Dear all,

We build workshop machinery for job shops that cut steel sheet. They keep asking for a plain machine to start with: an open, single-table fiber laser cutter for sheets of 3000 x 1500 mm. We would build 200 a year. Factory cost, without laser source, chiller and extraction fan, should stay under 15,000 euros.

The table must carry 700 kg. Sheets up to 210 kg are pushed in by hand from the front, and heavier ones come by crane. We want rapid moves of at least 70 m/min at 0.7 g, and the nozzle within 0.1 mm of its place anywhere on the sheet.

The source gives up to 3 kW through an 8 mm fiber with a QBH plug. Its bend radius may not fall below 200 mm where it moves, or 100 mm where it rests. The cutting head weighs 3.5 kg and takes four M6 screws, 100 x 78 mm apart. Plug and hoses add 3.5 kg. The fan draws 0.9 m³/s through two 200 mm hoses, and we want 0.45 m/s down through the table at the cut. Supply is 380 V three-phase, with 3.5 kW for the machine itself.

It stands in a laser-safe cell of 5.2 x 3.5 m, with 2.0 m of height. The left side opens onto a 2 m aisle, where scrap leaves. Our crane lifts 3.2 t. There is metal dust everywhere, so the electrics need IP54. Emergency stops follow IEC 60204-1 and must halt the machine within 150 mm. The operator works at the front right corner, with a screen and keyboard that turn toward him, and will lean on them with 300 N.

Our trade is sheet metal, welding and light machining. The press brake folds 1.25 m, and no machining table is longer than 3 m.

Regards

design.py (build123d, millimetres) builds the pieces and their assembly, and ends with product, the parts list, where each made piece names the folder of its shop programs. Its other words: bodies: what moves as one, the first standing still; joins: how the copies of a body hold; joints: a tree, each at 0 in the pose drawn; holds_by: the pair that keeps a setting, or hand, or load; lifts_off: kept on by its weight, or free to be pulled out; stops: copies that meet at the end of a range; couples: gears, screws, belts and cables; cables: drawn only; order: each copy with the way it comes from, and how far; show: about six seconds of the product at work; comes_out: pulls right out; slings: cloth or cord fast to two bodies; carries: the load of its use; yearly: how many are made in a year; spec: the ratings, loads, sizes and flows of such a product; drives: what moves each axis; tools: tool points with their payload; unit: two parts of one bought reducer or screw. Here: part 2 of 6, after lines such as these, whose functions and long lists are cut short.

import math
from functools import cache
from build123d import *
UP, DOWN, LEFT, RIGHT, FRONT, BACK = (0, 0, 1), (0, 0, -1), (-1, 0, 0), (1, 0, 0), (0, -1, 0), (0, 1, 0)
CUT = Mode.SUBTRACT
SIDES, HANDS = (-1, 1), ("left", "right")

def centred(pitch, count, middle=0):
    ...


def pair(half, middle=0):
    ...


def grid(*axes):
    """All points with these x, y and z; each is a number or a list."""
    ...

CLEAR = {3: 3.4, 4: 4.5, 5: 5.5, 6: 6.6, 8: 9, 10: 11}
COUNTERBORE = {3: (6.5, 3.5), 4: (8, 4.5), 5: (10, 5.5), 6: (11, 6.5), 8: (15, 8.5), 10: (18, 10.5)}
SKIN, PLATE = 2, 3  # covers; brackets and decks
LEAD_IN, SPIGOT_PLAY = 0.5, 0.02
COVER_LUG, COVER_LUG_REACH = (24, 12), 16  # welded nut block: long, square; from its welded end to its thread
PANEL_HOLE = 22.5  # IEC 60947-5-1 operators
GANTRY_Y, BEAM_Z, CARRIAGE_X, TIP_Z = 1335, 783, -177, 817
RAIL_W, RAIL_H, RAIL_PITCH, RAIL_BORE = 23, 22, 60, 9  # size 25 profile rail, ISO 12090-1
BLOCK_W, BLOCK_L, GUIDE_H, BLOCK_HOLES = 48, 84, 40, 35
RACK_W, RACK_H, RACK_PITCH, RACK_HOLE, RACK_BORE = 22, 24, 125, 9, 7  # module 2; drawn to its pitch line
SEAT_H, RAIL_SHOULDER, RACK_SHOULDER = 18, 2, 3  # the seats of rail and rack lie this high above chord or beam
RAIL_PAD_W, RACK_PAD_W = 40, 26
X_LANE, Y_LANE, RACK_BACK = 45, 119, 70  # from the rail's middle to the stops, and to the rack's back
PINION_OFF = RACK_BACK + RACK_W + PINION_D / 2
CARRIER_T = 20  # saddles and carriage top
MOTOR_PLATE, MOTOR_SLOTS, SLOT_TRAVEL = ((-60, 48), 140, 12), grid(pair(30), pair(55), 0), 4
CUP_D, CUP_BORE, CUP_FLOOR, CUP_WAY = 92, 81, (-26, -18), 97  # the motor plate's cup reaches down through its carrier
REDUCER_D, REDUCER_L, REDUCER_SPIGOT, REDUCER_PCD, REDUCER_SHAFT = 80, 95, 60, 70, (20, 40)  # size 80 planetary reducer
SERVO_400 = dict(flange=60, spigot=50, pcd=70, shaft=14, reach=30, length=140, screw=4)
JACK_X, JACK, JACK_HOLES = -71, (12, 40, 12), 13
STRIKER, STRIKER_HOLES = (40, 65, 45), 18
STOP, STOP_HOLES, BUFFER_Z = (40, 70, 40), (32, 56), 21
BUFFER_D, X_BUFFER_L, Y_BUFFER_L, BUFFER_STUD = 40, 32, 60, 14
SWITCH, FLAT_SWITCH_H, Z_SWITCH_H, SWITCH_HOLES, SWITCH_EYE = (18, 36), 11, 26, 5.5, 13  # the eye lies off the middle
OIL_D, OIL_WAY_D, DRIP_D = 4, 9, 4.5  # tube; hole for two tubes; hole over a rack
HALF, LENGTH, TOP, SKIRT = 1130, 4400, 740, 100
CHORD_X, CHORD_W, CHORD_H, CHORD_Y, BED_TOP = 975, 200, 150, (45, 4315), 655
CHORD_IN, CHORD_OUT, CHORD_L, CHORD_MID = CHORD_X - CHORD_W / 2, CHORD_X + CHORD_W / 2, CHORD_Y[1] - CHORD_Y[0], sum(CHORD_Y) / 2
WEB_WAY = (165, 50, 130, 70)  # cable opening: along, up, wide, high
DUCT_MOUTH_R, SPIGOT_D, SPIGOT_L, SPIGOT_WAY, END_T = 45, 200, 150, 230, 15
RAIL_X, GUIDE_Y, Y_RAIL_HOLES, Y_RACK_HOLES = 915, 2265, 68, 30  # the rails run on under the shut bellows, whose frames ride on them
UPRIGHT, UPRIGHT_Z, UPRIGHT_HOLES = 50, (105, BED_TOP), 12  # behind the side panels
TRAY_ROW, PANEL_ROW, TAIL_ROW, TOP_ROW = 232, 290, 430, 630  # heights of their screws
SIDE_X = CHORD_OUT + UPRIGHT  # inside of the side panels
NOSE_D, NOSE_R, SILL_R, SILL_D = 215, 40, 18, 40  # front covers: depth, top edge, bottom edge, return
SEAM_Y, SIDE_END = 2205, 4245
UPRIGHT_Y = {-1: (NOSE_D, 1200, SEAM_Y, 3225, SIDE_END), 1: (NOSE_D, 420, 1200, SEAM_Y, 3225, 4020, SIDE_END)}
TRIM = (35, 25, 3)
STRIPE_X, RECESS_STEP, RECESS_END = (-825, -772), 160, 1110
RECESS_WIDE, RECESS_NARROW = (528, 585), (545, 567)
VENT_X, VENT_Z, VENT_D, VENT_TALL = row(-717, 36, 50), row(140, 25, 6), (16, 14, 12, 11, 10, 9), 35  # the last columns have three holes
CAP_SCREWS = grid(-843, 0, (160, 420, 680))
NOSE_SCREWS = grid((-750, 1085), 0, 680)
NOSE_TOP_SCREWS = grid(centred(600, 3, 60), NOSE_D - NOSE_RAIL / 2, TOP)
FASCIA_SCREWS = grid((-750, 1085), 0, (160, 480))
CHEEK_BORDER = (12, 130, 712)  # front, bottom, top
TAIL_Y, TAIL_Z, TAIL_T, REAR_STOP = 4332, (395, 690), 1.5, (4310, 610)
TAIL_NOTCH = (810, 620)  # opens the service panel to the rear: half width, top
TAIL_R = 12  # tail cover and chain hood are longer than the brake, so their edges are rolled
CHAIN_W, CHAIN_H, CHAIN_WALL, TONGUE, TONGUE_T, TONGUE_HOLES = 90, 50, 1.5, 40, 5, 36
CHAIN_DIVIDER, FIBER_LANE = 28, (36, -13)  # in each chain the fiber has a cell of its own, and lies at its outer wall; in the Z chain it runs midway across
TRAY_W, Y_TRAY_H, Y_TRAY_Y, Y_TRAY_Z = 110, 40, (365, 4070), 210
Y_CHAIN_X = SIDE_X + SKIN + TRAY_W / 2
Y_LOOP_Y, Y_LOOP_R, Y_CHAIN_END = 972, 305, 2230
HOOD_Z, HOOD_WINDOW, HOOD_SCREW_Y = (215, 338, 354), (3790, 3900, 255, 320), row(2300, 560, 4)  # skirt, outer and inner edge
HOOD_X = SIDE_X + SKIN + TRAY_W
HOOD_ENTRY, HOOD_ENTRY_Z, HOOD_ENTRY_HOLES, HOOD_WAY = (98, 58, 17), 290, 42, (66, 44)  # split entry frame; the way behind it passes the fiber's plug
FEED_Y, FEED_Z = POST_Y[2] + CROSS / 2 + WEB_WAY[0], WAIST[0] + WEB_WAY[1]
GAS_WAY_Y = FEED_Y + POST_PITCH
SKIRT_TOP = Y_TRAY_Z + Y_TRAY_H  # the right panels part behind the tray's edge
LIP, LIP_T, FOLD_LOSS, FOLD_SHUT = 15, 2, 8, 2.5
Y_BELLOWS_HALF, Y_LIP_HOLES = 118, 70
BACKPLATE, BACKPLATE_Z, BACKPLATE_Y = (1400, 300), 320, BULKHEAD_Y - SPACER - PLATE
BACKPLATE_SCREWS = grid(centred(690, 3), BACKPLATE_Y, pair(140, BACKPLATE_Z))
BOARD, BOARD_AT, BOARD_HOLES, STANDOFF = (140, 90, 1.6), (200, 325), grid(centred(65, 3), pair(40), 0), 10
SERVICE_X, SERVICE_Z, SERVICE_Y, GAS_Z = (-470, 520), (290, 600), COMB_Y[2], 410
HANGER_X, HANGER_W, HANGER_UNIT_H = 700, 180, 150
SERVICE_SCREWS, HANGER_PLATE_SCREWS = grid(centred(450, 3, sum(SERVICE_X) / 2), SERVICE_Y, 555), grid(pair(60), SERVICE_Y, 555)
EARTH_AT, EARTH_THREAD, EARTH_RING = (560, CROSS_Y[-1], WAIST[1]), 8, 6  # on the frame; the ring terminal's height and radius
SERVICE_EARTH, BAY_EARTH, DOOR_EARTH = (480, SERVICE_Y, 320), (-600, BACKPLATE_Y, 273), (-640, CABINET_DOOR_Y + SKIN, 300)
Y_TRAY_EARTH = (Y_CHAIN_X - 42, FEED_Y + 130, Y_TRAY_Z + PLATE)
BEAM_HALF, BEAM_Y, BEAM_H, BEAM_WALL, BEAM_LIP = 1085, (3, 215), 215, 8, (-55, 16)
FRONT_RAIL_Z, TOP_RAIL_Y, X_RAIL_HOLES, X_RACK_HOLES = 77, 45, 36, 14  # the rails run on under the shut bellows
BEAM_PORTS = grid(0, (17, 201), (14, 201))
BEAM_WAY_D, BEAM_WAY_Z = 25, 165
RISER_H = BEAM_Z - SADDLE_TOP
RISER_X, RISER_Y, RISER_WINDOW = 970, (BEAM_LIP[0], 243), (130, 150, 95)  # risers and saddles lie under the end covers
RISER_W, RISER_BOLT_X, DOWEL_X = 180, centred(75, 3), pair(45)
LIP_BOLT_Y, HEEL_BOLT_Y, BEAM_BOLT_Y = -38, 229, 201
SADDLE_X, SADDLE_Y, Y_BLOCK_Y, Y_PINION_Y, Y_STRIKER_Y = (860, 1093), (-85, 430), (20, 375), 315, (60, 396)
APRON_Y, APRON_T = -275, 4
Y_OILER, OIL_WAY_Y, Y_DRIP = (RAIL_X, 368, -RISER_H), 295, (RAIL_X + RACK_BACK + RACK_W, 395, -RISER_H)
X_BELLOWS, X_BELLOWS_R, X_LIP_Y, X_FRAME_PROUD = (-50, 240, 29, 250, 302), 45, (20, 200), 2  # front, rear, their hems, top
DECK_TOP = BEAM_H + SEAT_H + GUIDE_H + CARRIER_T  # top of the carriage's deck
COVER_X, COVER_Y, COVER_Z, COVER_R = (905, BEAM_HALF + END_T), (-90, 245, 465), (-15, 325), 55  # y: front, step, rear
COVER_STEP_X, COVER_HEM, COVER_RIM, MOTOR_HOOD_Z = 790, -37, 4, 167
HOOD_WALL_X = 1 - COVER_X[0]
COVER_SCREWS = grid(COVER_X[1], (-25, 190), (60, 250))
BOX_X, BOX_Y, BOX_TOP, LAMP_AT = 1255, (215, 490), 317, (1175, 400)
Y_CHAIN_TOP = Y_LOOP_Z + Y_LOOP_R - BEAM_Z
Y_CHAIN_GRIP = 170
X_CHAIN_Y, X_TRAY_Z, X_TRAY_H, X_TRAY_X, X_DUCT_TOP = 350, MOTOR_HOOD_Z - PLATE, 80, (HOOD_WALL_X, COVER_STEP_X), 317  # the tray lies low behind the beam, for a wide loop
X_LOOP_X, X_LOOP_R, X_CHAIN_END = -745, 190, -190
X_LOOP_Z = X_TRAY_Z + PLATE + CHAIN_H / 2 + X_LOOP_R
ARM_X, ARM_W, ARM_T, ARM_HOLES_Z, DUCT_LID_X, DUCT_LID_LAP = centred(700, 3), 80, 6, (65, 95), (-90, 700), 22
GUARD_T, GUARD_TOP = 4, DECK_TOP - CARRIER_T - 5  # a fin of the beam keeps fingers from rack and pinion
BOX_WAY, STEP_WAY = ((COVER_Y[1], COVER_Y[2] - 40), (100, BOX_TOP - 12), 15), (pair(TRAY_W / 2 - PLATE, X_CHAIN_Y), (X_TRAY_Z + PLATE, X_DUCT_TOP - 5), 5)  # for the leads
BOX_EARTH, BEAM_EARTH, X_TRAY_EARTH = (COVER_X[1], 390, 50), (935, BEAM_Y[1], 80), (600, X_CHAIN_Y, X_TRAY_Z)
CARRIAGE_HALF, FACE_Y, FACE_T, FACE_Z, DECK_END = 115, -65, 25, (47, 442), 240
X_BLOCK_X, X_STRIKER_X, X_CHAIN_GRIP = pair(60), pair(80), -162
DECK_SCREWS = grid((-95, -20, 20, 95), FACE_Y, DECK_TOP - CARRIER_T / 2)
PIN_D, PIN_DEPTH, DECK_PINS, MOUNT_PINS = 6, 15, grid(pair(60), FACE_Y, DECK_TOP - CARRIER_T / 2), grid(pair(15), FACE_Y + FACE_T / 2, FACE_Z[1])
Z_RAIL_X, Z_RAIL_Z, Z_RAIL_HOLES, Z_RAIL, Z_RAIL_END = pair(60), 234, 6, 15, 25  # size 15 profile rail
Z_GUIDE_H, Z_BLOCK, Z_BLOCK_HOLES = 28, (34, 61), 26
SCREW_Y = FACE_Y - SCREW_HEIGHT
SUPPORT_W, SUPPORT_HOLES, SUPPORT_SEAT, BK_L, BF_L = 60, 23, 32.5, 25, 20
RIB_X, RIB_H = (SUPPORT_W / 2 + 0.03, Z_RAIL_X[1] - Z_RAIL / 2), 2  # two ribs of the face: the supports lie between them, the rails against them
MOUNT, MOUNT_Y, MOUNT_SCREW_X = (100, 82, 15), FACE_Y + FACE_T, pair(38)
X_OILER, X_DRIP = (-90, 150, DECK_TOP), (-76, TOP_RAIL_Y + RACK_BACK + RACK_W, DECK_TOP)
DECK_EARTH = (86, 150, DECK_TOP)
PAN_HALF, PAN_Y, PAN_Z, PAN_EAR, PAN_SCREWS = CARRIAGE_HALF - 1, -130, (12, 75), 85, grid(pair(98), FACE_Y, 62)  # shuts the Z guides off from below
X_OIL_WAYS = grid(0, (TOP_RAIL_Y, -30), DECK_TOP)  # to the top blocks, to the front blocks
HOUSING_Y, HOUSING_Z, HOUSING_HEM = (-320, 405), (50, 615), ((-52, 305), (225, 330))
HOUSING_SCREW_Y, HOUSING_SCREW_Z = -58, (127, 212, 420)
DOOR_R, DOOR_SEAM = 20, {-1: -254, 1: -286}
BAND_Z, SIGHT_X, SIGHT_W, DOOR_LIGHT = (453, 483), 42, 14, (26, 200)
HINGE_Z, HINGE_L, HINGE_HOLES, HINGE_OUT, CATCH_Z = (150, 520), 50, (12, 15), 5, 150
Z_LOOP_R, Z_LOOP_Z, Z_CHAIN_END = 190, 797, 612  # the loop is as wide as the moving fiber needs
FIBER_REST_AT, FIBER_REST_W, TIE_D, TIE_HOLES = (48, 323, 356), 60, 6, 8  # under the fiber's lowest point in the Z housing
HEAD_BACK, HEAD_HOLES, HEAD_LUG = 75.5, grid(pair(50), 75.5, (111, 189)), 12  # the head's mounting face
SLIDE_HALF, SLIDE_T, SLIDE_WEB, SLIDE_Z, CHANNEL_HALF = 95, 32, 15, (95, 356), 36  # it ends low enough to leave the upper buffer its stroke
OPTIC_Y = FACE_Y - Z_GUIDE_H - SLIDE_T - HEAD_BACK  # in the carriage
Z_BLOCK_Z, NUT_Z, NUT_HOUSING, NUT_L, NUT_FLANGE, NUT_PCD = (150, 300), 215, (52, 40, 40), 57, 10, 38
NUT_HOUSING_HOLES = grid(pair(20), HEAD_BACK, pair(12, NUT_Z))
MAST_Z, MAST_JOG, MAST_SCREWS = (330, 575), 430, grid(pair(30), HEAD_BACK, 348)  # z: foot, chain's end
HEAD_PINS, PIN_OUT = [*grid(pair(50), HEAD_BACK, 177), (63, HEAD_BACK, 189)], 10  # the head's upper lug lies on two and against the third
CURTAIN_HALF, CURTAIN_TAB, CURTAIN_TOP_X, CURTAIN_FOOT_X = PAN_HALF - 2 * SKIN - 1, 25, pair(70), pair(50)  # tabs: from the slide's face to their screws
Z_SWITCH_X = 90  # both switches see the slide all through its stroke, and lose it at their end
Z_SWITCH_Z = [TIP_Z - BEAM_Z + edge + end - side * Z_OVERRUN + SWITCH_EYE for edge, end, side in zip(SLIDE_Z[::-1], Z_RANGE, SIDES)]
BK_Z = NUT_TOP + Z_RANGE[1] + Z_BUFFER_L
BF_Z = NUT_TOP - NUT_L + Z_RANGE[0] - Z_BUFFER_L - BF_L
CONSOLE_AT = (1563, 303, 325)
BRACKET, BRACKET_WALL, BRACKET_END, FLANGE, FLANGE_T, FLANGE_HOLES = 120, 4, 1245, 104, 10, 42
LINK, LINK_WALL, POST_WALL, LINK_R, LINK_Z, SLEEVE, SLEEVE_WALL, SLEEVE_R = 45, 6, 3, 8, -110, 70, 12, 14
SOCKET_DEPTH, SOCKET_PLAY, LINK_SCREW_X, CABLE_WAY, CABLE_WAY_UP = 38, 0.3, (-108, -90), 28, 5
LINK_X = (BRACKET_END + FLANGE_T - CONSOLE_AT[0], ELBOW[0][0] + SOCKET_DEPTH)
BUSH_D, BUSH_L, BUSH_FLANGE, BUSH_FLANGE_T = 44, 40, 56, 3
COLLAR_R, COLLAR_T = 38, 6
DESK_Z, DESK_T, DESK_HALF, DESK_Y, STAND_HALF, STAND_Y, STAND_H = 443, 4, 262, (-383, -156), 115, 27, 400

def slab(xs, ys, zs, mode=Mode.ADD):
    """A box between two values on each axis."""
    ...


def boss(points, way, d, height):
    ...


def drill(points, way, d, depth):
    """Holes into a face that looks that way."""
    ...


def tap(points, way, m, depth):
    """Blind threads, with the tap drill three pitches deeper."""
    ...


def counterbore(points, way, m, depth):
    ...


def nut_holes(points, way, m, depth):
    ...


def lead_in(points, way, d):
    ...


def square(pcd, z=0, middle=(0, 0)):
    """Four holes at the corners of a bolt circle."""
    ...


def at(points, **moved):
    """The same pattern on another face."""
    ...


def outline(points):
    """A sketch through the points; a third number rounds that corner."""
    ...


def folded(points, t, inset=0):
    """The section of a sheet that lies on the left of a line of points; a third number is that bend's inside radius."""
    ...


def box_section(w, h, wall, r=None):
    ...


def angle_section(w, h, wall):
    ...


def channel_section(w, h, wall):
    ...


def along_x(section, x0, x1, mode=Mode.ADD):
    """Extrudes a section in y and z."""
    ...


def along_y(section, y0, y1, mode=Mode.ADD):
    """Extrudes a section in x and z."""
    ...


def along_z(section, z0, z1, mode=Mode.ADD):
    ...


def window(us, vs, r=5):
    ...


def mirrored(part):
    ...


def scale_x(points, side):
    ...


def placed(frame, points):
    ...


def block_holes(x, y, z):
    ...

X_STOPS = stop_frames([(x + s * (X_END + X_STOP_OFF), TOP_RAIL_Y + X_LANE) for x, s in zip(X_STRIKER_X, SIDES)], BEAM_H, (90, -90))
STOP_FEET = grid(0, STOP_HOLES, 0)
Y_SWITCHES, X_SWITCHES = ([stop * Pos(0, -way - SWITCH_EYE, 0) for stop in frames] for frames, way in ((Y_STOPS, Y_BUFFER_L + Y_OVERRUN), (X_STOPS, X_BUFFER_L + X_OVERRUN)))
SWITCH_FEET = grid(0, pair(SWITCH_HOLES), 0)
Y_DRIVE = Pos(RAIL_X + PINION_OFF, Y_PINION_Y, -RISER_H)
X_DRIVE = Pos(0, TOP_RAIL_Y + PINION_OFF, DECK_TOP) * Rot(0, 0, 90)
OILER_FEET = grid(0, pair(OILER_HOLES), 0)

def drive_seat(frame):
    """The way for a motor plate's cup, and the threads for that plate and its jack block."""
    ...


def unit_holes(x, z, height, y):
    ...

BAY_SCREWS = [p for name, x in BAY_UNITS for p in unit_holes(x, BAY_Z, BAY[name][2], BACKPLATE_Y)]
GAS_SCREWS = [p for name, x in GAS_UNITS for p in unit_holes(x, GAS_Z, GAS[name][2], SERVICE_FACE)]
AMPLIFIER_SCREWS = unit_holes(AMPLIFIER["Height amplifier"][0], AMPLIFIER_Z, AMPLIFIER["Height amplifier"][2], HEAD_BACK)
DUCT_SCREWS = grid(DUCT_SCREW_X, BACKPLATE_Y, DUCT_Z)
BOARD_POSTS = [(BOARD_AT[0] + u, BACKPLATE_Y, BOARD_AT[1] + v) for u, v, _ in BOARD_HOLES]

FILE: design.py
@cache
def make_backplate():
    with BuildPart() as plate:
        slab(pair(BACKPLATE[0] / 2), (0, PLATE), pair(BACKPLATE[1] / 2, BACKPLATE_Z))
        drill(at(BACKPLATE_SCREWS, y=0), FRONT, CLEAR[6], PLATE)
        nut_holes(at(BAY_SCREWS + DUCT_SCREWS, y=0), FRONT, 4, PLATE)
        nut_holes(at([BAY_EARTH], y=0), FRONT, 6, PLATE)
        drill(at(BOARD_POSTS, y=0), FRONT, 4.2, PLATE)  # self-clinching standoffs
    return plate.part


@cache
def make_service_plate():
    with BuildPart() as plate:
        along_y(window(SERVICE_X, SERVICE_Z), 0, PLATE)
        drill(at(SERVICE_SCREWS, y=0), FRONT, CLEAR[6], PLATE)
        nut_holes(at(GAS_SCREWS, y=0), FRONT, 4, PLATE)
        nut_holes(at([SERVICE_EARTH], y=0), FRONT, 6, PLATE)
    return plate.part


@cache
def make_hanger_plate():
    with BuildPart() as plate:
        along_y(window(pair(HANGER_W / 2), SERVICE_Z), 0, PLATE)
        drill(at(HANGER_PLATE_SCREWS, y=0), FRONT, CLEAR[6], PLATE)
        nut_holes(unit_holes(0, GAS_Z, HANGER_UNIT_H, 0), FRONT, 4, PLATE)
    return plate.part


@cache
def make_interface_board():
    with BuildPart() as board:
        Box(*BOARD, align=(Align.CENTER, Align.CENTER, Align.MIN))
        drill(BOARD_HOLES, DOWN, 3.2, BOARD[2])
    return board.part


# ================================================================ bed covers, DC01, powder coated; drawn from the bed's origin
NOSE = [(NOSE_D, TOP), (0, TOP, NOSE_R - SKIN)]
SILL = [(0, SKIRT, SILL_R - SKIN), (SILL_D, SKIRT)]
SKIN_X = SIDE_X + SKIN


@cache
def make_corner_cap():
    with BuildPart() as cap:
        along_x(folded(NOSE + SILL, SKIN), -SKIN_X, STRIPE_X[0])
        drill(CAP_SCREWS, FRONT, CLEAR[5], SKIN)
    return cap.part


@cache
def make_nose_cover():
    with BuildPart() as cover:
        along_x(folded([*NOSE, (0, RECESS_NARROW[1])], SKIN), STRIPE_X[1], SKIN_X)
        slab((STRIPE_X[1], RECESS_STEP), (0, SKIN), RECESS_WIDE, CUT)
        drill(NOSE_SCREWS, FRONT, CLEAR[5], SKIN)
        drill(NOSE_TOP_SCREWS, UP, CLEAR[5], SKIN)
    return cover.part


@cache
def make_fascia():
    vents = [(x, z, d) for column, x in enumerate(VENT_X) for z, d in list(zip(VENT_Z, VENT_D))[:6 if column < VENT_TALL else 3]]
    with BuildPart() as panel:
        along_x(folded([(0, RECESS_NARROW[1] - 1), *SILL], SKIN), STRIPE_X[1], SKIN_X - 1)
        slab((STRIPE_X[1], RECESS_STEP), (0, SKIN), RECESS_WIDE, CUT)
        slab((RECESS_STEP, RECESS_END), (0, SKIN), RECESS_NARROW, CUT)
        for size in VENT_D:
            drill([(x, 0, z) for x, z, d in vents if d == size], FRONT, size, SKIN)
        drill(FASCIA_SCREWS, FRONT, CLEAR[5], SKIN)
    return panel.part


@cache
def make_cheek_frame():
    front, low, high = CHEEK_BORDER
    with BuildPart() as frame:
        along_x(outline([(NOSE_D, TOP), (0, TOP, NOSE_R), (0, SKIRT, SILL_R), (NOSE_D, SKIRT), (NOSE_D, low), (front, low, 5), (front, high, 25), (NOSE_D, high)]), *pair(PLATE / 2))
    return frame.part


@cache
def make_cheek():
    gap = SKIN + 1
    with BuildPart() as cheek:
        along_x(outline([(NOSE_D, TOP - gap), (gap, TOP - gap, NOSE_R - gap), (gap, SKIRT + gap, SILL_R - gap), (NOSE_D, SKIRT + gap)]), *pair(SKIN / 2))
        drill(grid(SKIN / 2, NOSE_D - UPRIGHT_HOLES, (TRAY_ROW, TOP_ROW)), RIGHT, CLEAR[5], SKIN)
    return cheek.part


def side_holes(side, y0, y1, levels=(TRAY_ROW, TOP_ROW)):
    return grid(side * SKIN_X, [y for middle in UPRIGHT_Y[side] for y in pair(UPRIGHT_HOLES, middle) if y0 < y < y1], levels)


SIDE_Z = (SKIRT + TRIM[2], TOP - TRIM[2])
PANEL_Z, PANEL_ROWS = {-1: SIDE_Z, 1: (SKIRT_TOP + 1, SIDE_Z[1])}, {-1: (TRAY_ROW, TOP_ROW), 1: (PANEL_ROW, TOP_ROW)}
BRACKET_NOTCH = (pair(BRACKET / 2 + 1, CONSOLE_AT[1]), pair(BRACKET / 2 + 1, CONSOLE_AT[2] + LINK_Z))


def side_panel(side, y0, y1, zs, levels, *notches):
    with BuildPart() as panel:
        slab(pair(SKIN / 2), (y0, y1 - 1), zs)
        drill(at(side_holes(side, y0, y1, levels), x=SKIN / 2), RIGHT, CLEAR[5], SKIN)
        for notch in notches:
            along_x(window(*notch), -SKIN, SKIN, CUT)
    return panel.part


@cache
def make_left_front_panel():
    return side_panel(-1, NOSE_D, SEAM_Y, PANEL_Z[-1], PANEL_ROWS[-1])


@cache
def make_left_rear_panel():
    return side_panel(-1, SEAM_Y, SIDE_END, PANEL_Z[-1], PANEL_ROWS[-1])


@cache
def make_right_front_panel():
    """Lifts off the console's bracket, as the rear one lifts off its leads; the tray stays on the skirts."""
    return side_panel(1, NOSE_D, SEAM_Y, PANEL_Z[1], PANEL_ROWS[1], BRACKET_NOTCH)


@cache
def make_right_rear_panel():
    return side_panel(1, SEAM_Y, SIDE_END, PANEL_Z[1], PANEL_ROWS[1], *[(pair(WEB_WAY[2] / 2, y), (Y_TRAY_Z, FEED_Z + WEB_WAY[3] / 2)) for y in (FEED_Y, GAS_WAY_Y)])


@cache
def make_front_skirt():
    return side_panel(1, NOSE_D, SEAM_Y, (SIDE_Z[0], SKIRT_TOP), TRAY_ROW, BRACKET_NOTCH)


@cache
def make_rear_skirt():
    return side_panel(1, SEAM_Y, SIDE_END, (SIDE_Z[0], SKIRT_TOP), TRAY_ROW)


TRIM_Y = {"Front trim": (NOSE_D, SEAM_Y - 1), "Top trim": (SEAM_Y, LENGTH), "Bottom trim": (SEAM_Y, SIDE_END - 1)}  # each is bonded to one panel, and comes off with it


@cache
def make_trim(name):
    y0, y1 = TRIM_Y[name]
    with BuildPart() as edge:
        along_y(angle_section(*TRIM), *pair((y1 - y0) / 2))
    return edge.part


@cache
def make_tail_cover():
    top = TOP - TRIM[2]
    with BuildPart() as cover:
        along_x(folded([(LENGTH, TAIL_Z[0]), (LENGTH, top, TAIL_R), (TAIL_Y, top, TAIL_R), (TAIL_Y, TAIL_Z[1])], TAIL_T), -SIDE_X, SIDE_X)
        drill(grid(pair(CHORD_X), LENGTH, BED_TOP - CHORD_H / 2), BACK, SPIGOT_WAY, TAIL_T)
        along_y(window(pair(TAIL_NOTCH[0]), (SKIRT, TAIL_NOTCH[1]), 20), LENGTH - TAIL_T, LENGTH, CUT)
    return cover.part


@cache
def make_tail_cheek_left(stop_button=False):
    with BuildPart() as cheek:
        slab(pair(SKIN / 2), (SIDE_END, LENGTH), (TAIL_Z[0], TOP - TRIM[2]))
        drill(grid(SKIN / 2, SIDE_END + UPRIGHT_HOLES, (TAIL_ROW, TOP_ROW)), RIGHT, CLEAR[5], SKIN)
        if stop_button:
            drill([(SKIN / 2, *REAR_STOP)], RIGHT, PANEL_HOLE, SKIN)
    return cheek.part


def make_tail_cheek_right():
    return make_tail_cheek_left(stop_button=True)


Y_TRAY_AT = Pos(Y_CHAIN_X, 0, Y_TRAY_Z) * Rot(0, 0, 90)
Y_TRAY_SCREWS = side_holes(1, *Y_TRAY_Y, TRAY_ROW)
HOOD_SCREWS = grid(HOOD_X, HOOD_SCREW_Y, TRAY_ROW)
HOOD_ENTRY_SCREWS = grid(pair(HOOD_ENTRY_HOLES, Y_CHAIN_X), Y_TRAY_Y[1] + SKIN, HOOD_ENTRY_Z)
Y_TONGUE_SCREWS = grid(pair(TONGUE_HOLES, Y_CHAIN_X), Y_CHAIN_END + TONGUE / 2, Y_TRAY_Z + PLATE)


@cache
def make_y_tray():
    own = Y_TRAY_AT.inverse()
    with BuildPart() as tray:
        along_x(channel_section(TRAY_W, Y_TRAY_H, PLATE), *Y_TRAY_Y)
        drill(placed(own, Y_TRAY_SCREWS), BACK, CLEAR[5], PLATE)
        nut_holes(placed(own, HOOD_SCREWS), FRONT, 5, PLATE)
        nut_holes(placed(own, Y_TONGUE_SCREWS), UP, 5, PLATE)
        nut_holes(placed(own, [Y_TRAY_EARTH]), UP, 6, PLATE)
    return tray.part


HOOD = [(HOOD_X + TAIL_T, HOOD_Z[0]), (HOOD_X + TAIL_T, HOOD_Z[1], TAIL_R), (SKIN_X + 1, HOOD_Z[2])]


@cache
def make_chain_hood():
    with BuildPart() as hood:
        along_y(folded(HOOD, TAIL_T), SEAM_Y, Y_TRAY_Y[1])
        along_x(window(HOOD_WINDOW[:2], HOOD_WINDOW[2:]), HOOD_X, HOOD_X + TAIL_T, CUT)
        drill(HOOD_SCREWS, LEFT, CLEAR[5], TAIL_T)
    return hood.part


@cache
def make_hood_end():
    """Stays on the tray with the lines when the hood lifts off."""
    (outer, _), (inner, _), y = HOOD[0], HOOD[2], Y_TRAY_Y[1]
    with BuildPart() as end:
        along_y(outline([(outer, Y_TRAY_Z), (*HOOD[1][:2], TAIL_R + TAIL_T), HOOD[2], (inner, Y_TRAY_Z)]), y, y + SKIN)
        along_y(window(pair(HOOD_WAY[0] / 2, Y_CHAIN_X), pair(HOOD_WAY[1] / 2, HOOD_ENTRY_Z)), y, y + SKIN, CUT)
        nut_holes(HOOD_ENTRY_SCREWS, BACK, 5, SKIN)
    return end.part


# ================================================================ gantry; drawn from the gantry's origin
SEAT_Z, RACK_Y = BEAM_H + SEAT_H, TOP_RAIL_Y + RACK_BACK
LIP_BOLTS = grid([RISER_X + x for x in RISER_BOLT_X], LIP_BOLT_Y, 0)
HEEL_BOLTS, BEAM_BOLTS = at(LIP_BOLTS, y=HEEL_BOLT_Y), at(LIP_BOLTS, y=BEAM_BOLT_Y)
DOWELS = grid([RISER_X + x for x in DOWEL_X], LIP_BOLT_Y, 0)
ARM_SCREWS = grid(ARM_X, BEAM_Y[1], ARM_HOLES_Z)
SWITCH_WAYS = [p for switch in X_SWITCHES for p in placed(switch, [(0, -SWITCH[1] / 2 - 25, 0)])]
Y_STRIKER_SCREWS = grid(RAIL_X + Y_LANE, [y for middle in Y_STRIKER_Y for y in pair(STRIKER_HOLES, middle)], -RISER_H)


def both(points):
    return scale_x(points, -1) + points


def beam_section():
    """The extrusion: three cells, a foot lip, a guard fin, and ribs with stock for the seats of two rails and the rack."""
    (front, rear), top, wall, half = BEAM_Y, BEAM_H, BEAM_WALL, RAIL_PAD_W / 2
    rail_rib, rack_rib = SEAT_Z + RAIL_SHOULDER, SEAT_Z + RACK_SHOULDER
    rack0, rack1 = RACK_Y + RACK_W - RACK_PAD_W, RACK_Y + RACK_W
    outer = [(BEAM_LIP[0], 0), (rear, 0), (rear, GUARD_TOP), (rear - GUARD_T, GUARD_TOP), (rear - GUARD_T, top), (rack1, top), (rack1, rack_rib), (rack0, rack_rib), (rack0, top),
             (TOP_RAIL_Y + half, top), (TOP_RAIL_Y + half, rail_rib), (TOP_RAIL_Y - half, rail_rib), (TOP_RAIL_Y - half, top), (front, top),
             (front, FRONT_RAIL_Z + half), (-RAIL_SHOULDER, FRONT_RAIL_Z + half), (-RAIL_SHOULDER, FRONT_RAIL_Z - half), (front, FRONT_RAIL_Z - half), (front, BEAM_LIP[1]), BEAM_LIP]
    y0, y1, z0, z1, web, deck, gusset = front + 14, rear - wall, wall, top - 10, 105, 116, 24
    cells = [[(y0, deck + wall), (y1, deck + wall), (y1, z1 - gusset), (y1 - gusset, z1), (y0 + gusset, z1), (y0, z1 - gusset)],
             [(y0 + gusset, z0), (web, z0), (web, deck), (y0, deck), (y0, z0 + gusset)],
             [(web + wall, z0), (y1 - gusset, z0), (y1, z0 + gusset), (y1, deck), (web + wall, deck)]]
    return outer, cells


@cache
def make_beam():
    outer, cells = beam_section()
    span = pair(BEAM_HALF)
    with BuildPart() as beam:
        along_x(outline(outer), *span)
        for cell in cells:
            along_x(outline(cell), *span, CUT)
        slab(span, (TOP_RAIL_Y - RAIL_W / 2, TOP_RAIL_Y + RAIL_PAD_W / 2), (SEAT_Z, SEAT_Z + RAIL_SHOULDER), CUT)
        slab(span, (RACK_Y, RACK_Y + RACK_W), (SEAT_Z, SEAT_Z + RACK_SHOULDER), CUT)
        slab(span, (-RAIL_SHOULDER, 0), (FRONT_RAIL_Z - RAIL_W / 2, FRONT_RAIL_Z + RAIL_PAD_W / 2), CUT)
        tap(grid(centred(RAIL_PITCH, X_RAIL_HOLES), TOP_RAIL_Y, SEAT_Z), UP, 6, 10)
        tap(grid(centred(RAIL_PITCH, X_RAIL_HOLES), 0, FRONT_RAIL_Z), FRONT, 6, 10)
        tap(grid(centred(RACK_PITCH, X_RACK_HOLES), RACK_Y + RACK_HOLE, SEAT_Z), UP, 6, 16)
        for stop, switch in zip(X_STOPS, X_SWITCHES):
            drill(placed(stop, STOP_FEET), UP, 10, 10)
            drill(placed(switch, SWITCH_FEET), UP, 3, 10)
        drill(SWITCH_WAYS, UP, 12, 10)
        drill(both(LIP_BOLTS), DOWN, CLEAR[8], BEAM_LIP[1])
        drill(both(DOWELS), DOWN, 8, BEAM_LIP[1])
        tap(both(BEAM_BOLTS), DOWN, 8, 16)
        drill([*ARM_SCREWS, BEAM_EARTH], BACK, 6, BEAM_WALL)
        drill(grid(pair(RAIL_X + PINION_OFF), BEAM_Y[1], BEAM_WAY_Z), BACK, BEAM_WAY_D, BEAM_WALL)
        for side in SIDES:
            tap(at(BEAM_PORTS, x=side * BEAM_HALF), (side, 0, 0), 6, 15)
    return beam.part


@cache
def make_saddle_right():
    top = -RISER_H
    with BuildPart() as saddle:
        along_z(window(SADDLE_X, SADDLE_Y, 4), top - CARRIER_T, top)
        for y in Y_BLOCK_Y:
            counterbore(block_holes(RAIL_X, y, top), UP, 6, CARRIER_T)
        counterbore(Y_STRIKER_SCREWS, UP, 8, CARRIER_T)
        drill(at(LIP_BOLTS + HEEL_BOLTS + DOWELS, z=top), UP, 8, CARRIER_T)
        tap(grid(pair(Y_LIP_HOLES, CHORD_X), (SADDLE_Y[0] + LIP / 2, SADDLE_Y[1] - LIP / 2), top), UP, 5, 12)
        drive_seat(Y_DRIVE)
        drill([(RAIL_X, OIL_WAY_Y, top)], UP, OIL_WAY_D, CARRIER_T)
        drill([Y_DRIP], UP, DRIP_D, CARRIER_T)
        tap(placed(Pos(*Y_OILER), OILER_FEET), UP, 4, 9)
    return saddle.part


@cache
def make_saddle_left():
    return mirrored(make_saddle_right())


@cache
def make_riser():
    own = Pos(-RISER_X, 0, 0)
    wide, long, middle = RISER_WINDOW
    with BuildPart() as riser:
        along_z(window(pair(RISER_W / 2), RISER_Y, 6), -RISER_H, 0)
        along_z(window(pair(wide / 2), pair(long / 2, middle), 20), -RISER_H, 0, CUT)
        drill(placed(own, LIP_BOLTS + HEEL_BOLTS), UP, CLEAR[8], RISER_H)
        drill(placed(own, DOWELS), UP, 8, RISER_H)
        counterbore(at(placed(own, BEAM_BOLTS), z=-RISER_H), DOWN, 8, RISER_H)
    return riser.part


@cache
def make_beam_end_right():
    front, rear = X_BELLOWS[:2]
    with BuildPart() as plate:
        along_x(outline([(front, 2, 4), (rear, 2, 4), (rear, DECK_TOP, 4), (front, DECK_TOP, X_BELLOWS_R - 9)]), 0, END_T)
        counterbore(at(BEAM_PORTS, x=END_T), RIGHT, 6, END_T)
        drill(at(COVER_SCREWS, x=END_T), RIGHT, 5, END_T)
        tap(grid(END_T / 2, X_LIP_Y, DECK_TOP), UP, 5, 12)
    return plate.part


@cache
def make_beam_end_left():
    return mirrored(make_beam_end_right())

@cache
def make_motor_plate():
    """Slides on four slots to set the pinion's mesh. Its cup lowers the reducer, so that the pinion sits on the standard shaft."""
    (xs, l, t), (under, floor), seat = MOTOR_PLATE, CUP_FLOOR, REDUCER_SPIGOT + SPIGOT_PLAY
    with BuildPart() as plate:
        with BuildSketch():
            add(window(xs, pair(l / 2), 6))
            with Locations(*MOTOR_SLOTS):
                SlotCenterToCenter(SLOT_TRAVEL, CLEAR[8], mode=CUT)
        extrude(amount=t)
        boss([(0, 0, 0)], DOWN, CUP_D, -under)
        drill([(0, 0, t)], UP, CUP_BORE, t - floor)
        drill([(0, 0, floor)], UP, seat, floor - under)
        lead_in([(0, 0, floor)], UP, seat)
        drill(square(REDUCER_PCD, floor), UP, CLEAR[6], floor - under)
        tap([(xs[0], 0, JACK[2] / 2)], LEFT, 6, 12)
    return plate.part


@cache
def make_jack_block():
    """Its screw draws the motor plate toward the rack, and is reached from the table's side."""
    w, l, h = JACK
    with BuildPart() as block:
        slab(pair(w / 2), pair(l / 2), (0, h))
        drill(grid(0, pair(JACK_HOLES), h), UP, CLEAR[5], h)
        drill([(w / 2, 0, h / 2)], RIGHT, CLEAR[6], w)
    return block.part


@cache
def make_striker():
    w, l, h = STRIKER
    with BuildPart() as block:
        slab(pair(w / 2), pair(l / 2), (-h, 0))
        tap(grid(0, pair(STRIKER_HOLES), 0), UP, 8, 21)
    return block.part


@cache
def make_stop_block():
    w, l, h = STOP
    with BuildPart() as block:
        slab(pair(w / 2), (0, l), (0, h))
        counterbore(at(STOP_FEET, z=h), UP, 10, h)
        tap([(0, 0, BUFFER_Z)], FRONT, 8, BUFFER_STUD + 2)
    return block.part


@cache
def make_apron():
    """Lies over the front bellows where it gathers."""
    with BuildPart() as apron:
        along_z(window(pair(Y_BELLOWS_HALF), (APRON_Y, SADDLE_Y[0] + LIP), 4), 0, APRON_T)
        drill(grid(pair(Y_LIP_HOLES), SADDLE_Y[0] + LIP / 2, 0), DOWN, CLEAR[5], APRON_T)
    return apron.part


BROW = [(COVER_Y[0], COVER_Z[1], COVER_R - SKIN), (COVER_Y[0], COVER_Z[0])]
APRON_TOP = LIP_T + APRON_T - RISER_H
LUG_X = COVER_X[1] - COVER_LUG_REACH
END_COVER_SCREWS = {UP: grid(LUG_X, (20, 400), COVER_Z[1] - SKIN), FRONT: grid(LUG_X, COVER_Y[0] + SKIN, 20), BACK: grid(LUG_X, COVER_Y[2] - SKIN, 20)}
TRAY_WALL_SCREWS = {way: grid(x, pair(35, X_CHAIN_Y), X_TRAY_Z - COVER_LUG_REACH) for way, x in ((LEFT, HOOD_WALL_X + SKIN), (RIGHT, COVER_STEP_X))}


@cache
def make_cover_lug():
    """Its origin is the mouth of its thread, and its welded end looks along x."""
    long, side = COVER_LUG
    with BuildPart() as lug:
        slab((COVER_LUG_REACH - long, COVER_LUG_REACH), pair(side / 2), (-side, 0))
        drill([(0, 0, 0)], UP, 5, side)
    return lug.part


def cover_toes(side):
    for x in (COVER_X[0] + 25, COVER_X[1] - 25):
        slab(pair(7, side * x), (COVER_Y[0], COVER_Y[0] + SKIN), (APRON_TOP + 4, COVER_Z[0]))


@cache
def make_end_cover_right():
    """Lifts off the motor, while the leads stay in the side plate."""
    with BuildPart() as cover:
        along_x(folded([(COVER_Y[2], COVER_Z[0]), (COVER_Y[2], COVER_Z[1], SKIN), *BROW], SKIN), COVER_STEP_X, COVER_X[1])
        slab((COVER_STEP_X, COVER_X[0]), COVER_Y[:2], COVER_Z, CUT)
        cover_toes(1)
        for way, points in END_COVER_SCREWS.items():
            drill(points, -Vector(way), CLEAR[5], SKIN)
    return cover.part


@cache
def make_cover_step():
    """Closes the motor's room toward the table."""
    with BuildPart() as step:
        along_z(folded([(COVER_STEP_X, COVER_Y[2] - 2 * SKIN), (COVER_STEP_X, COVER_Y[1], SKIN), (COVER_X[0], COVER_Y[1])], SKIN), COVER_Z[0], COVER_Z[1] - SKIN - 1)
        along_x(window(*STEP_WAY), COVER_STEP_X, COVER_STEP_X + SKIN, CUT)
        drill(TRAY_WALL_SCREWS[RIGHT], LEFT, CLEAR[5], SKIN)
    return step.part


@cache
def make_end_cover_left():
    rear = COVER_Y[1] + SKIN
    with BuildPart() as cover:
        along_x(folded([(rear, MOTOR_HOOD_Z), (rear, COVER_Z[1], SKIN), *BROW], SKIN), -COVER_X[1], -COVER_X[0])
        cover_toes(-1)
    return cover.part


@cache
def make_motor_hood():
    """Low over the left motor and level with the X tray's floor, so that the X chain rolls out onto it"""
    with BuildPart() as hood:
        along_x(folded([(COVER_Y[2], COVER_Z[0]), (COVER_Y[2], MOTOR_HOOD_Z, SKIN), (COVER_Y[1], MOTOR_HOOD_Z)], SKIN), -COVER_X[1], -COVER_X[0])
    return hood.part


@cache
def make_motor_hood_wall():
    """Hangs under the X tray, so that the left cover draws off sideways."""
    with BuildPart() as wall:
        along_x(window(COVER_Y[1:], (COVER_Z[0], X_TRAY_Z - 1), 4), HOOD_WALL_X, HOOD_WALL_X + SKIN)
        drill(TRAY_WALL_SCREWS[LEFT], RIGHT, CLEAR[5], SKIN)
    return wall.part


def cover_plate(rear):
    front, top = COVER_Y[0] - COVER_RIM, COVER_Z[1] + COVER_RIM
    along_x(outline([(front, COVER_HEM, 3), (COVER_Y[2], COVER_HEM, 3), *rear, (front, top, COVER_R + COVER_RIM)]), 0, SKIN)
    drill(at(COVER_SCREWS, x=0), LEFT, CLEAR[5], SKIN)


@cache
def make_cover_plate_right():
    with BuildPart() as plate:
        cover_plate([(COVER_Y[2], COVER_Z[1] + COVER_RIM, 3)])
        along_x(window(*BOX_WAY), 0, SKIN, CUT)
        nut_holes(at([BOX_EARTH], x=0), LEFT, 6, SKIN)
    return plate.part


@cache
def make_cover_plate_left():
    step = COVER_Y[1] + SKIN
    with BuildPart() as plate:
        cover_plate([(COVER_Y[2], MOTOR_HOOD_Z, 3), (step, MOTOR_HOOD_Z), (step, COVER_Z[1] + COVER_RIM, 3)])
    return plate.part


BOX_IN = COVER_X[1] + SKIN
Y_GRIP_SCREWS = grid(pair(TONGUE_HOLES, Y_CHAIN_X), Y_CHAIN_GRIP + TONGUE / 2, Y_CHAIN_TOP - CHAIN_H / 2)
BOX_R = 6


@cache
def make_chain_box():
    with BuildPart() as box:
        along_z(folded([(BOX_IN, BOX_Y[0]), (BOX_X, BOX_Y[0], BOX_R - SKIN), (BOX_X, BOX_Y[1], BOX_R - SKIN), (BOX_IN, BOX_Y[1])], SKIN), COVER_HEM, BOX_TOP - SKIN)
        slab(pair(CHAIN_W / 2 + 4, Y_CHAIN_X), (BOX_Y[0], BOX_Y[0] + SKIN), (COVER_HEM, Y_CHAIN_TOP + CHAIN_H / 2 + 4), CUT)
    return box.part


@cache
def make_box_lid():
    with BuildPart() as lid:
        along_z(outline([(BOX_IN, BOX_Y[0]), (BOX_X, BOX_Y[0], BOX_R), (BOX_X, BOX_Y[1], BOX_R), (BOX_IN, BOX_Y[1])]), BOX_TOP - SKIN, BOX_TOP)
        drill([(*LAMP_AT, BOX_TOP)], UP, PANEL_HOLE, SKIN)
    return lid.part


@cache
def make_y_chain_shelf():
    top = Y_GRIP_SCREWS[0][2]
    with BuildPart() as shelf:
        slab((BOX_IN, BOX_X - SKIN), (BOX_Y[0] + BOX_R, BOX_Y[0] + 60), (top - PLATE, top))
        slab(pair(CHAIN_W / 2 + 3, Y_CHAIN_X), (Y_CHAIN_GRIP, BOX_Y[0] + BOX_R), (top - PLATE, top))
        nut_holes(Y_GRIP_SCREWS, UP, 5, PLATE)
    return shelf.part


X_TONGUE_SCREWS = grid(X_CHAIN_END + TONGUE / 2, pair(TONGUE_HOLES, X_CHAIN_Y), X_TRAY_Z + PLATE)
LID_SCREWS = {side: grid(DUCT_LID_X, X_CHAIN_Y + side * TRAY_W / 2, X_TRAY_Z + X_TRAY_H - DUCT_LID_LAP / 2) for side in SIDES}


@cache
def make_tray_arm():
    with BuildPart() as arm:
        along_x(folded([(X_CHAIN_Y + TRAY_W / 2, X_TRAY_Z), (BEAM_Y[1], X_TRAY_Z, ARM_T), (BEAM_Y[1], ARM_HOLES_Z[0] - 15)], ARM_T), *pair(ARM_W / 2))
        drill(grid(0, BEAM_Y[1], ARM_HOLES_Z), FRONT, CLEAR[6], ARM_T)
    return arm.part


@cache
def make_x_tray():
    own = Pos(0, -X_CHAIN_Y, -X_TRAY_Z)
    with BuildPart() as tray:
        along_x(channel_section(TRAY_W, X_TRAY_H, PLATE), *X_TRAY_X)
        nut_holes(placed(own, X_TONGUE_SCREWS), UP, 5, PLATE)
        nut_holes(placed(own, [X_TRAY_EARTH]), DOWN, 6, PLATE)
        for side in SIDES:
            nut_holes(placed(own, LID_SCREWS[side]), (0, side, 0), 4, PLATE)
    return tray.part


@cache
def make_duct_lid():
    front, rear = pair(TRAY_W / 2 + SKIN, X_CHAIN_Y)
    hem = X_TRAY_Z + X_TRAY_H - DUCT_LID_LAP
    with BuildPart() as lid:
        along_x(folded([(rear, hem), (rear, X_DUCT_TOP, SKIN), (front, X_DUCT_TOP, SKIN), (front, hem)], SKIN), X_CHAIN_END + TONGUE, X_TRAY_X[1] - 2)
        for side in SIDES:
            drill(LID_SCREWS[side], (0, -side, 0), CLEAR[4], SKIN)
    return lid.part


# ================================================================ carriage; drawn from the carriage's origin
FRONT_BLOCK_SCREWS = grid([x for middle in X_BLOCK_X for x in pair(BLOCK_HOLES / 2, middle)], FACE_Y, pair(BLOCK_HOLES / 2, FRONT_RAIL_Z))
TOP_BLOCK_SCREWS = [p for x in X_BLOCK_X for p in block_holes(x, TOP_RAIL_Y, DECK_TOP)]
X_STRIKER_SCREWS = grid([x for middle in X_STRIKER_X for x in pair(STRIKER_HOLES, middle)], TOP_RAIL_Y + X_LANE, DECK_TOP)
Z_RAIL_SCREWS = grid(Z_RAIL_X, FACE_Y, centred(RAIL_PITCH, Z_RAIL_HOLES, Z_RAIL_Z))
SUPPORT_SCREWS = grid(pair(SUPPORT_HOLES), FACE_Y, (BF_Z + BF_L / 2, *pair(6.5, BK_Z + BK_L / 2)))
Z_SWITCHES = [Plane((Z_SWITCH_X, FACE_Y, z), x_dir=LEFT, z_dir=FRONT).location for z in Z_SWITCH_Z]
MOUNT_SCREWS = grid(MOUNT_SCREW_X, FACE_Y + FACE_T / 2, FACE_Z[1])
Z_MOTOR_Z = FACE_Z[1] + MOUNT[2]
HOUSING_SCREWS = grid(CARRIAGE_HALF, HOUSING_SCREW_Y, HOUSING_SCREW_Z)
HOUSING_X = CARRIAGE_HALF + SKIN


@cache
def make_carriage_face():
    """Rides on the front rail, and is the base of the Z axis."""
    with BuildPart() as plate:
        along_y(window(pair(CARRIAGE_HALF), FACE_Z, 3), FACE_Y, FACE_Y + FACE_T)
        for side in SIDES:
            slab([side * x for x in RIB_X], (FACE_Y - RIB_H, FACE_Y), FACE_Z)
        drill(at(FRONT_BLOCK_SCREWS, y=FACE_Y - RIB_H), FRONT, COUNTERBORE[6][0], RIB_H + COUNTERBORE[6][1] + FACE_T - CARRIER_T)
        drill(FRONT_BLOCK_SCREWS, FRONT, CLEAR[6], FACE_T)
        counterbore(DECK_SCREWS, FRONT, 6, FACE_T)
        drill(DECK_PINS, FRONT, PIN_D, FACE_T)
        drill(MOUNT_PINS, UP, PIN_D, PIN_DEPTH + 2)
        tap(Z_RAIL_SCREWS + PAN_SCREWS, FRONT, 4, 9)
        tap(SUPPORT_SCREWS, FRONT, 6, 15)
        tap([p for frame in Z_SWITCHES for p in placed(frame, SWITCH_FEET)], FRONT, 3, 10)
        tap(MOUNT_SCREWS, UP, 6, 13)
        for side in SIDES:
            tap(scale_x(HOUSING_SCREWS, side), (side, 0, 0), 5, 11)
    return plate.part


@cache
def make_carriage_deck():
    """Rides on the top rail, and carries the X drive."""
    with BuildPart() as plate:
        along_z(window(pair(CARRIAGE_HALF), (FACE_Y + FACE_T, DECK_END), 3), DECK_TOP - CARRIER_T, DECK_TOP)
        counterbore(TOP_BLOCK_SCREWS, UP, 6, CARRIER_T)
        counterbore(X_STRIKER_SCREWS, UP, 8, CARRIER_T)
        drill(at(DECK_PINS, y=FACE_Y + FACE_T), FRONT, PIN_D, PIN_DEPTH + 2)
        tap([DECK_EARTH], UP, 6, EARTH_THREAD + 2)
        tap(at(DECK_SCREWS, y=FACE_Y + FACE_T), FRONT, 6, 15)
        tap(grid(pair(CARRIAGE_HALF - LIP / 2), X_LIP_Y, DECK_TOP), UP, 5, 12)
        drive_seat(X_DRIVE)
        drill(X_OIL_WAYS, UP, OIL_WAY_D, CARRIER_T)
        drill([X_DRIP], UP, DRIP_D, CARRIER_T)
        tap(placed(Pos(*X_OILER), OILER_FEET), UP, 4, 9)
    return plate.part


@cache
def make_z_motor_mount():
    w, l, t = MOUNT
    with BuildPart() as mount:
        along_z(window(pair(w / 2), (MOUNT_Y - l, MOUNT_Y), 4), FACE_Z[1], Z_MOTOR_Z)
        drill([(0, SCREW_Y, Z_MOTOR_Z)], UP, SERVO_400["spigot"] + SPIGOT_PLAY, t)  # 400 W servo flange
        lead_in([(0, SCREW_Y, Z_MOTOR_Z)], UP, SERVO_400["spigot"] + SPIGOT_PLAY)
        drill(square(SERVO_400["pcd"], Z_MOTOR_Z, (0, SCREW_Y)), UP, 4, t)
        drill(MOUNT_SCREWS, DOWN, CLEAR[6], t)
        drill(MOUNT_PINS, DOWN, PIN_D, t)
    return mount.part


Z_BLOCK_SCREWS = grid([x for middle in Z_RAIL_X for x in pair(Z_BLOCK_HOLES / 2, middle)], HEAD_BACK, [z for middle in Z_BLOCK_Z for z in pair(Z_BLOCK_HOLES / 2, middle)])
Z_BLOCK_SEAT = 11.5  # depth of the block screws' heads in the slide
CURTAIN_SCREWS = grid(CURTAIN_TOP_X, HEAD_BACK + CURTAIN_TAB, SLIDE_Z[0])
CURTAIN_Y, CURTAIN_Z = OPTIC_Y + HEAD_BACK, (PAN_Z[0] + SKIN, TIP_Z - BEAM_Z + SLIDE_Z[0])
CURTAIN_FEET = grid(CURTAIN_FOOT_X, CURTAIN_Y + CURTAIN_TAB, PAN_Z[0])


@cache
def make_z_slide():
    back = HEAD_BACK + SLIDE_T
    with BuildPart() as slide:
        along_y(window(pair(SLIDE_HALF), SLIDE_Z, 6), HEAD_BACK, back)
        slab(pair(CHANNEL_HALF), (HEAD_BACK + SLIDE_WEB, back), SLIDE_Z, CUT)
        drill(Z_BLOCK_SCREWS, FRONT, COUNTERBORE[4][0], Z_BLOCK_SEAT)
        drill(Z_BLOCK_SCREWS, FRONT, CLEAR[4], SLIDE_T)
        counterbore(NUT_HOUSING_HOLES, FRONT, 5, SLIDE_WEB)
        tap(HEAD_HOLES, FRONT, 6, 16)
        drill(MAST_SCREWS, FRONT, 5, SLIDE_WEB)
        drill(HEAD_PINS, FRONT, PIN_D, SLIDE_T)
        tap(AMPLIFIER_SCREWS, FRONT, 4, 9)
        tap(CURTAIN_SCREWS, DOWN, 4, 9)
    return slide.part


@cache
def make_z_pan():
    """Lies under the Z rails and the ball screw, and holds the foot of their bellows."""
    (low, high), half, corner = PAN_Z, PAN_HALF, 2 * SKIN + 1
    with BuildPart() as pan:
        along_x(folded([(PAN_Y, low), (FACE_Y, low, SKIN), (FACE_Y, high)], SKIN), *pair(half - corner))
        along_y(folded([(-half, high), (-half, low, SKIN), (half, low, SKIN), (half, high)], SKIN), PAN_Y, FACE_Y - corner)
        slab(pair(PAN_EAR), (FACE_Y - SKIN, FACE_Y), (FACE_Z[0] - 0.5, high), CUT)
        drill(PAN_SCREWS, BACK, CLEAR[4], SKIN)
        drill(CURTAIN_FEET, DOWN, CLEAR[4], SKIN)
    return pan.part


Z_FRONT_LEG = OPTIC_Y - FIBER_LANE[1]
MAST_Y = Z_FRONT_LEG - OPTIC_Y + CHAIN_H / 2
MAST_TONGUE_SCREWS = grid(pair(TONGUE_HOLES), MAST_Y, MAST_Z[1] - TONGUE / 2)


@cache
def make_chain_mast():
    """Lifts the Z chain's moving end above the fiber's plug, with the fiber's lane in line with it."""
    front = MAST_Y + PLATE
    with BuildPart() as mast:
        along_x(folded([(HEAD_BACK, MAST_Z[0]), (HEAD_BACK, MAST_JOG + PLATE, PLATE), (front, MAST_JOG + PLATE, PLATE), (front, MAST_Z[1])], PLATE), *pair(CHAIN_W / 2))
        drill(MAST_SCREWS, BACK, CLEAR[5], PLATE)
        nut_holes(MAST_TONGUE_SCREWS, FRONT, 5, PLATE)
    return mast.part


HINGE_AXIS = (-HOUSING_X - HINGE_OUT, DOOR_SEAM[-1])
HINGE_SCREWS = {side: grid(-HOUSING_X, DOOR_SEAM[-1] + side * HINGE_HOLES[0], [z for middle in HINGE_Z for z in pair(HINGE_HOLES[1], middle)]) for side in SIDES}
CATCH_SCREWS = grid(CARRIAGE_HALF, DOOR_SEAM[1] + 16, pair(15, CATCH_Z))
HOUSING_LUGS = {UP: grid(CARRIAGE_HALF, (-230, 340), HOUSING_Z[1] - COVER_LUG_REACH), BACK: grid(CARRIAGE_HALF, HOUSING_Y[1] - COVER_LUG_REACH, 360)}  # on roof and rear wall
HOUSING_LUG_SCREWS = HOUSING_LUGS[UP] + HOUSING_LUGS[BACK]
X_CHAIN_TOP = X_LOOP_Z + X_LOOP_R
X_GRIP_SCREWS = grid(X_CHAIN_GRIP + TONGUE / 2, pair(TONGUE_HOLES, X_CHAIN_Y), X_CHAIN_TOP - CHAIN_H / 2)
Z_REAR_LEG = Z_FRONT_LEG + 2 * Z_LOOP_R
HANGER_Y = Z_REAR_LEG - CHAIN_H / 2  # ahead of the chain, so that the fiber sweeps in from behind
HANGER_SCREWS, HOUSING_EARTH = grid(pair(TONGUE_HOLES), HANGER_Y, Z_CHAIN_END - TONGUE / 2), (60, HANGER_Y, Z_CHAIN_END - TONGUE / 2)
HOUSING_WAY = (pair(CHAIN_W / 2 + 4, X_CHAIN_Y), pair(CHAIN_H / 2, X_CHAIN_TOP + 3), 5)


def housing_wall(side):
    (y0, z0), (y1, z1) = HOUSING_HEM
    seam, rear, (low, high) = DOOR_SEAM[side] + 1, HOUSING_Y[1], HOUSING_Z
    along_x(outline([(seam, low), (y0, low), (y0, z0), (y1, z0), (y1, z1), (rear, z1), (rear, high, SKIN), (seam, high)]), *sorted((side * CARRIAGE_HALF, side * HOUSING_X)))
    drill(scale_x(HOUSING_SCREWS, side), (-side, 0, 0), CLEAR[5], SKIN)


@cache
def make_housing_wall_right():
    """Comes off for the X and Z motors."""
    with BuildPart() as wall:
        housing_wall(1)
        drill(CATCH_SCREWS, LEFT, CLEAR[4], SKIN)
        drill(HOUSING_LUG_SCREWS, LEFT, CLEAR[5], SKIN)
    return wall.part


@cache
def make_housing_wall_left():
    with BuildPart() as wall:
        housing_wall(-1)
        along_x(window(*HOUSING_WAY), -HOUSING_X, -CARRIAGE_HALF, CUT)
        nut_holes(HINGE_SCREWS[1], LEFT, 4, SKIN)
    return wall.part


@cache
def make_housing_roof():
    (front, rear), under = HOUSING_Y, HOUSING_Z[1]
    top, half = under + SKIN, CHAIN_W / 2 + 3
    with BuildPart() as roof:
        along_x(folded([(rear + SKIN, HOUSING_HEM[1][1]), (rear + SKIN, top, SKIN), (front, top)], SKIN), *pair(HOUSING_X))
        fillet(roof.edges().filter_by(Axis.Z).group_by(Axis.Y)[0], DOOR_R)
        for y in (Z_FRONT_LEG, Z_REAR_LEG):
            along_z(window(pair(half), (y - CHAIN_H / 2 - 3, y + CHAIN_H / 2 + 22), 3), under, top, CUT)
        along_z(window((-98, -90), (-272, -150), 3), under, top, CUT)  # vent slot
    return roof.part


@cache
def make_x_chain_shelf():
    top = X_GRIP_SCREWS[0][2]
    with BuildPart() as shelf:
        slab((X_CHAIN_GRIP, -HOUSING_X), pair(CHAIN_W / 2 + 5, X_CHAIN_Y), (top - PLATE, top))
        nut_holes(X_GRIP_SCREWS, UP, 5, PLATE)
    return shelf.part


@cache
def make_chain_hanger():
    with BuildPart() as hanger:
        slab(pair(CHAIN_W / 2 + 28), (HANGER_Y - PLATE, HANGER_Y), (Z_CHAIN_END - TONGUE, HOUSING_Z[1]))
        nut_holes(HANGER_SCREWS, BACK, 5, PLATE)
        nut_holes([HOUSING_EARTH], BACK, 6, PLATE)
    return hanger.part


@cache
def make_fiber_rest():
    """Stands out from the housing's rear wall. The fiber is tied to it, so that it cannot swing between the X and Z chains."""
    (x, y, top), rear = FIBER_REST_AT, HOUSING_Y[1]
    (left, right), front = pair(FIBER_REST_W / 2, x), y - FIBER_REST_W / 2
    with BuildPart() as rest:
        along_z(outline([(left, rear), (left, front, 10), (right, front, 10), (right, rear)]), top - PLATE, top)
        drill([(x + off, y + off, top) for off in pair(TIE_HOLES)], UP, TIE_D, PLATE)
    return rest.part


DOOR_LIGHT_Z = (BAND_Z[0] - DOOR_LIGHT[1], BAND_Z[0])
DOOR_LEAD = (SIGHT_X, DOOR_LIGHT_Z[1] - 20)


@cache
def make_door():
    """The front of the Z housing, with a T-shaped sight slot."""
    front, flat, r = HOUSING_Y[0], HOUSING_X - DOOR_R - 2, DOOR_R - SKIN
    with BuildPart() as door:
        along_z(folded([(-HOUSING_X, DOOR_SEAM[-1] - 1), (-HOUSING_X, front, r), (HOUSING_X, front, r), (HOUSING_X, DOOR_SEAM[1])], SKIN), HOUSING_Z[0], HOUSING_Z[1] - 1)
        for xs, zs in ((pair(flat), BAND_Z), (pair(DOOR_LIGHT[0] / 2 + 1, SIGHT_X), (DOOR_LIGHT_Z[0] - 1, BAND_Z[0])), (pair(SIGHT_W / 2, SIGHT_X), (HOUSING_Z[0] + 8, BAND_Z[0]))):
            slab(xs, (front, front + SKIN), zs, CUT)
        nut_holes(HINGE_SCREWS[-1], LEFT, 4, SKIN)
    return door.part


@cache
def make_door_pane():
    back, half, (low, high) = HOUSING_Y[0] + SKIN, HOUSING_X - DOOR_R, BAND_Z
    left, right = pair(25, SIGHT_X)
    with BuildPart() as pane:
        along_y(outline([(left, HOUSING_Z[0]), (right, HOUSING_Z[0]), (right, low - 12), (half, low - 12), (half, high + 12), (-half, high + 12), (-half, low - 12), (left, low - 12)]), back, back + PLATE)
        drill([(DOOR_LEAD[0], back, DOOR_LEAD[1])], FRONT, 8, PLATE)
    return pane.part


# ================================================================ console; drawn from the console's origin
FLANGE_SCREWS = grid(0, pair(FLANGE_HOLES), pair(FLANGE_HOLES))
COLLAR_TOP = BUSH_FLANGE_T + COLLAR_T
DESK_TOP = DESK_Z + DESK_T
CASE_WAY_Y, CASE_WAY_D = 80, 50


@cache
def make_console_bracket():
    with BuildPart() as tube:
        along_x(box_section(BRACKET, BRACKET, BRACKET_WALL), 0, BRACKET_END - FLANGE_T - CHORD_OUT)
    return tube.part


def flange(size, hole):
    with BuildPart() as plate:
        along_x(window(pair(size / 2), pair(size / 2), 6), 0, FLANGE_T)
        drill(FLANGE_SCREWS, LEFT, hole, FLANGE_T)
        drill([(0, 0, 0)], LEFT, 32, FLANGE_T)
    return plate.part


@cache
def make_bracket_plate():
    return flange(BRACKET, 6)


@cache
def make_link_flange():
    return flange(FLANGE, CLEAR[6])


@cache
def make_link_sleeve():
    with BuildPart() as sleeve:
        along_x(box_section(SLEEVE, SLEEVE, SLEEVE_WALL, SLEEVE_R), 0, SLEEVE)
    return sleeve.part


@cache
def make_console_link():
    with BuildPart() as tube:
        along_x(box_section(LINK, LINK, LINK_WALL, LINK_R), *LINK_X)
        drill(grid(LINK_SCREW_X, 0, -LINK / 2), DOWN, 6, LINK_WALL)
    return tube.part
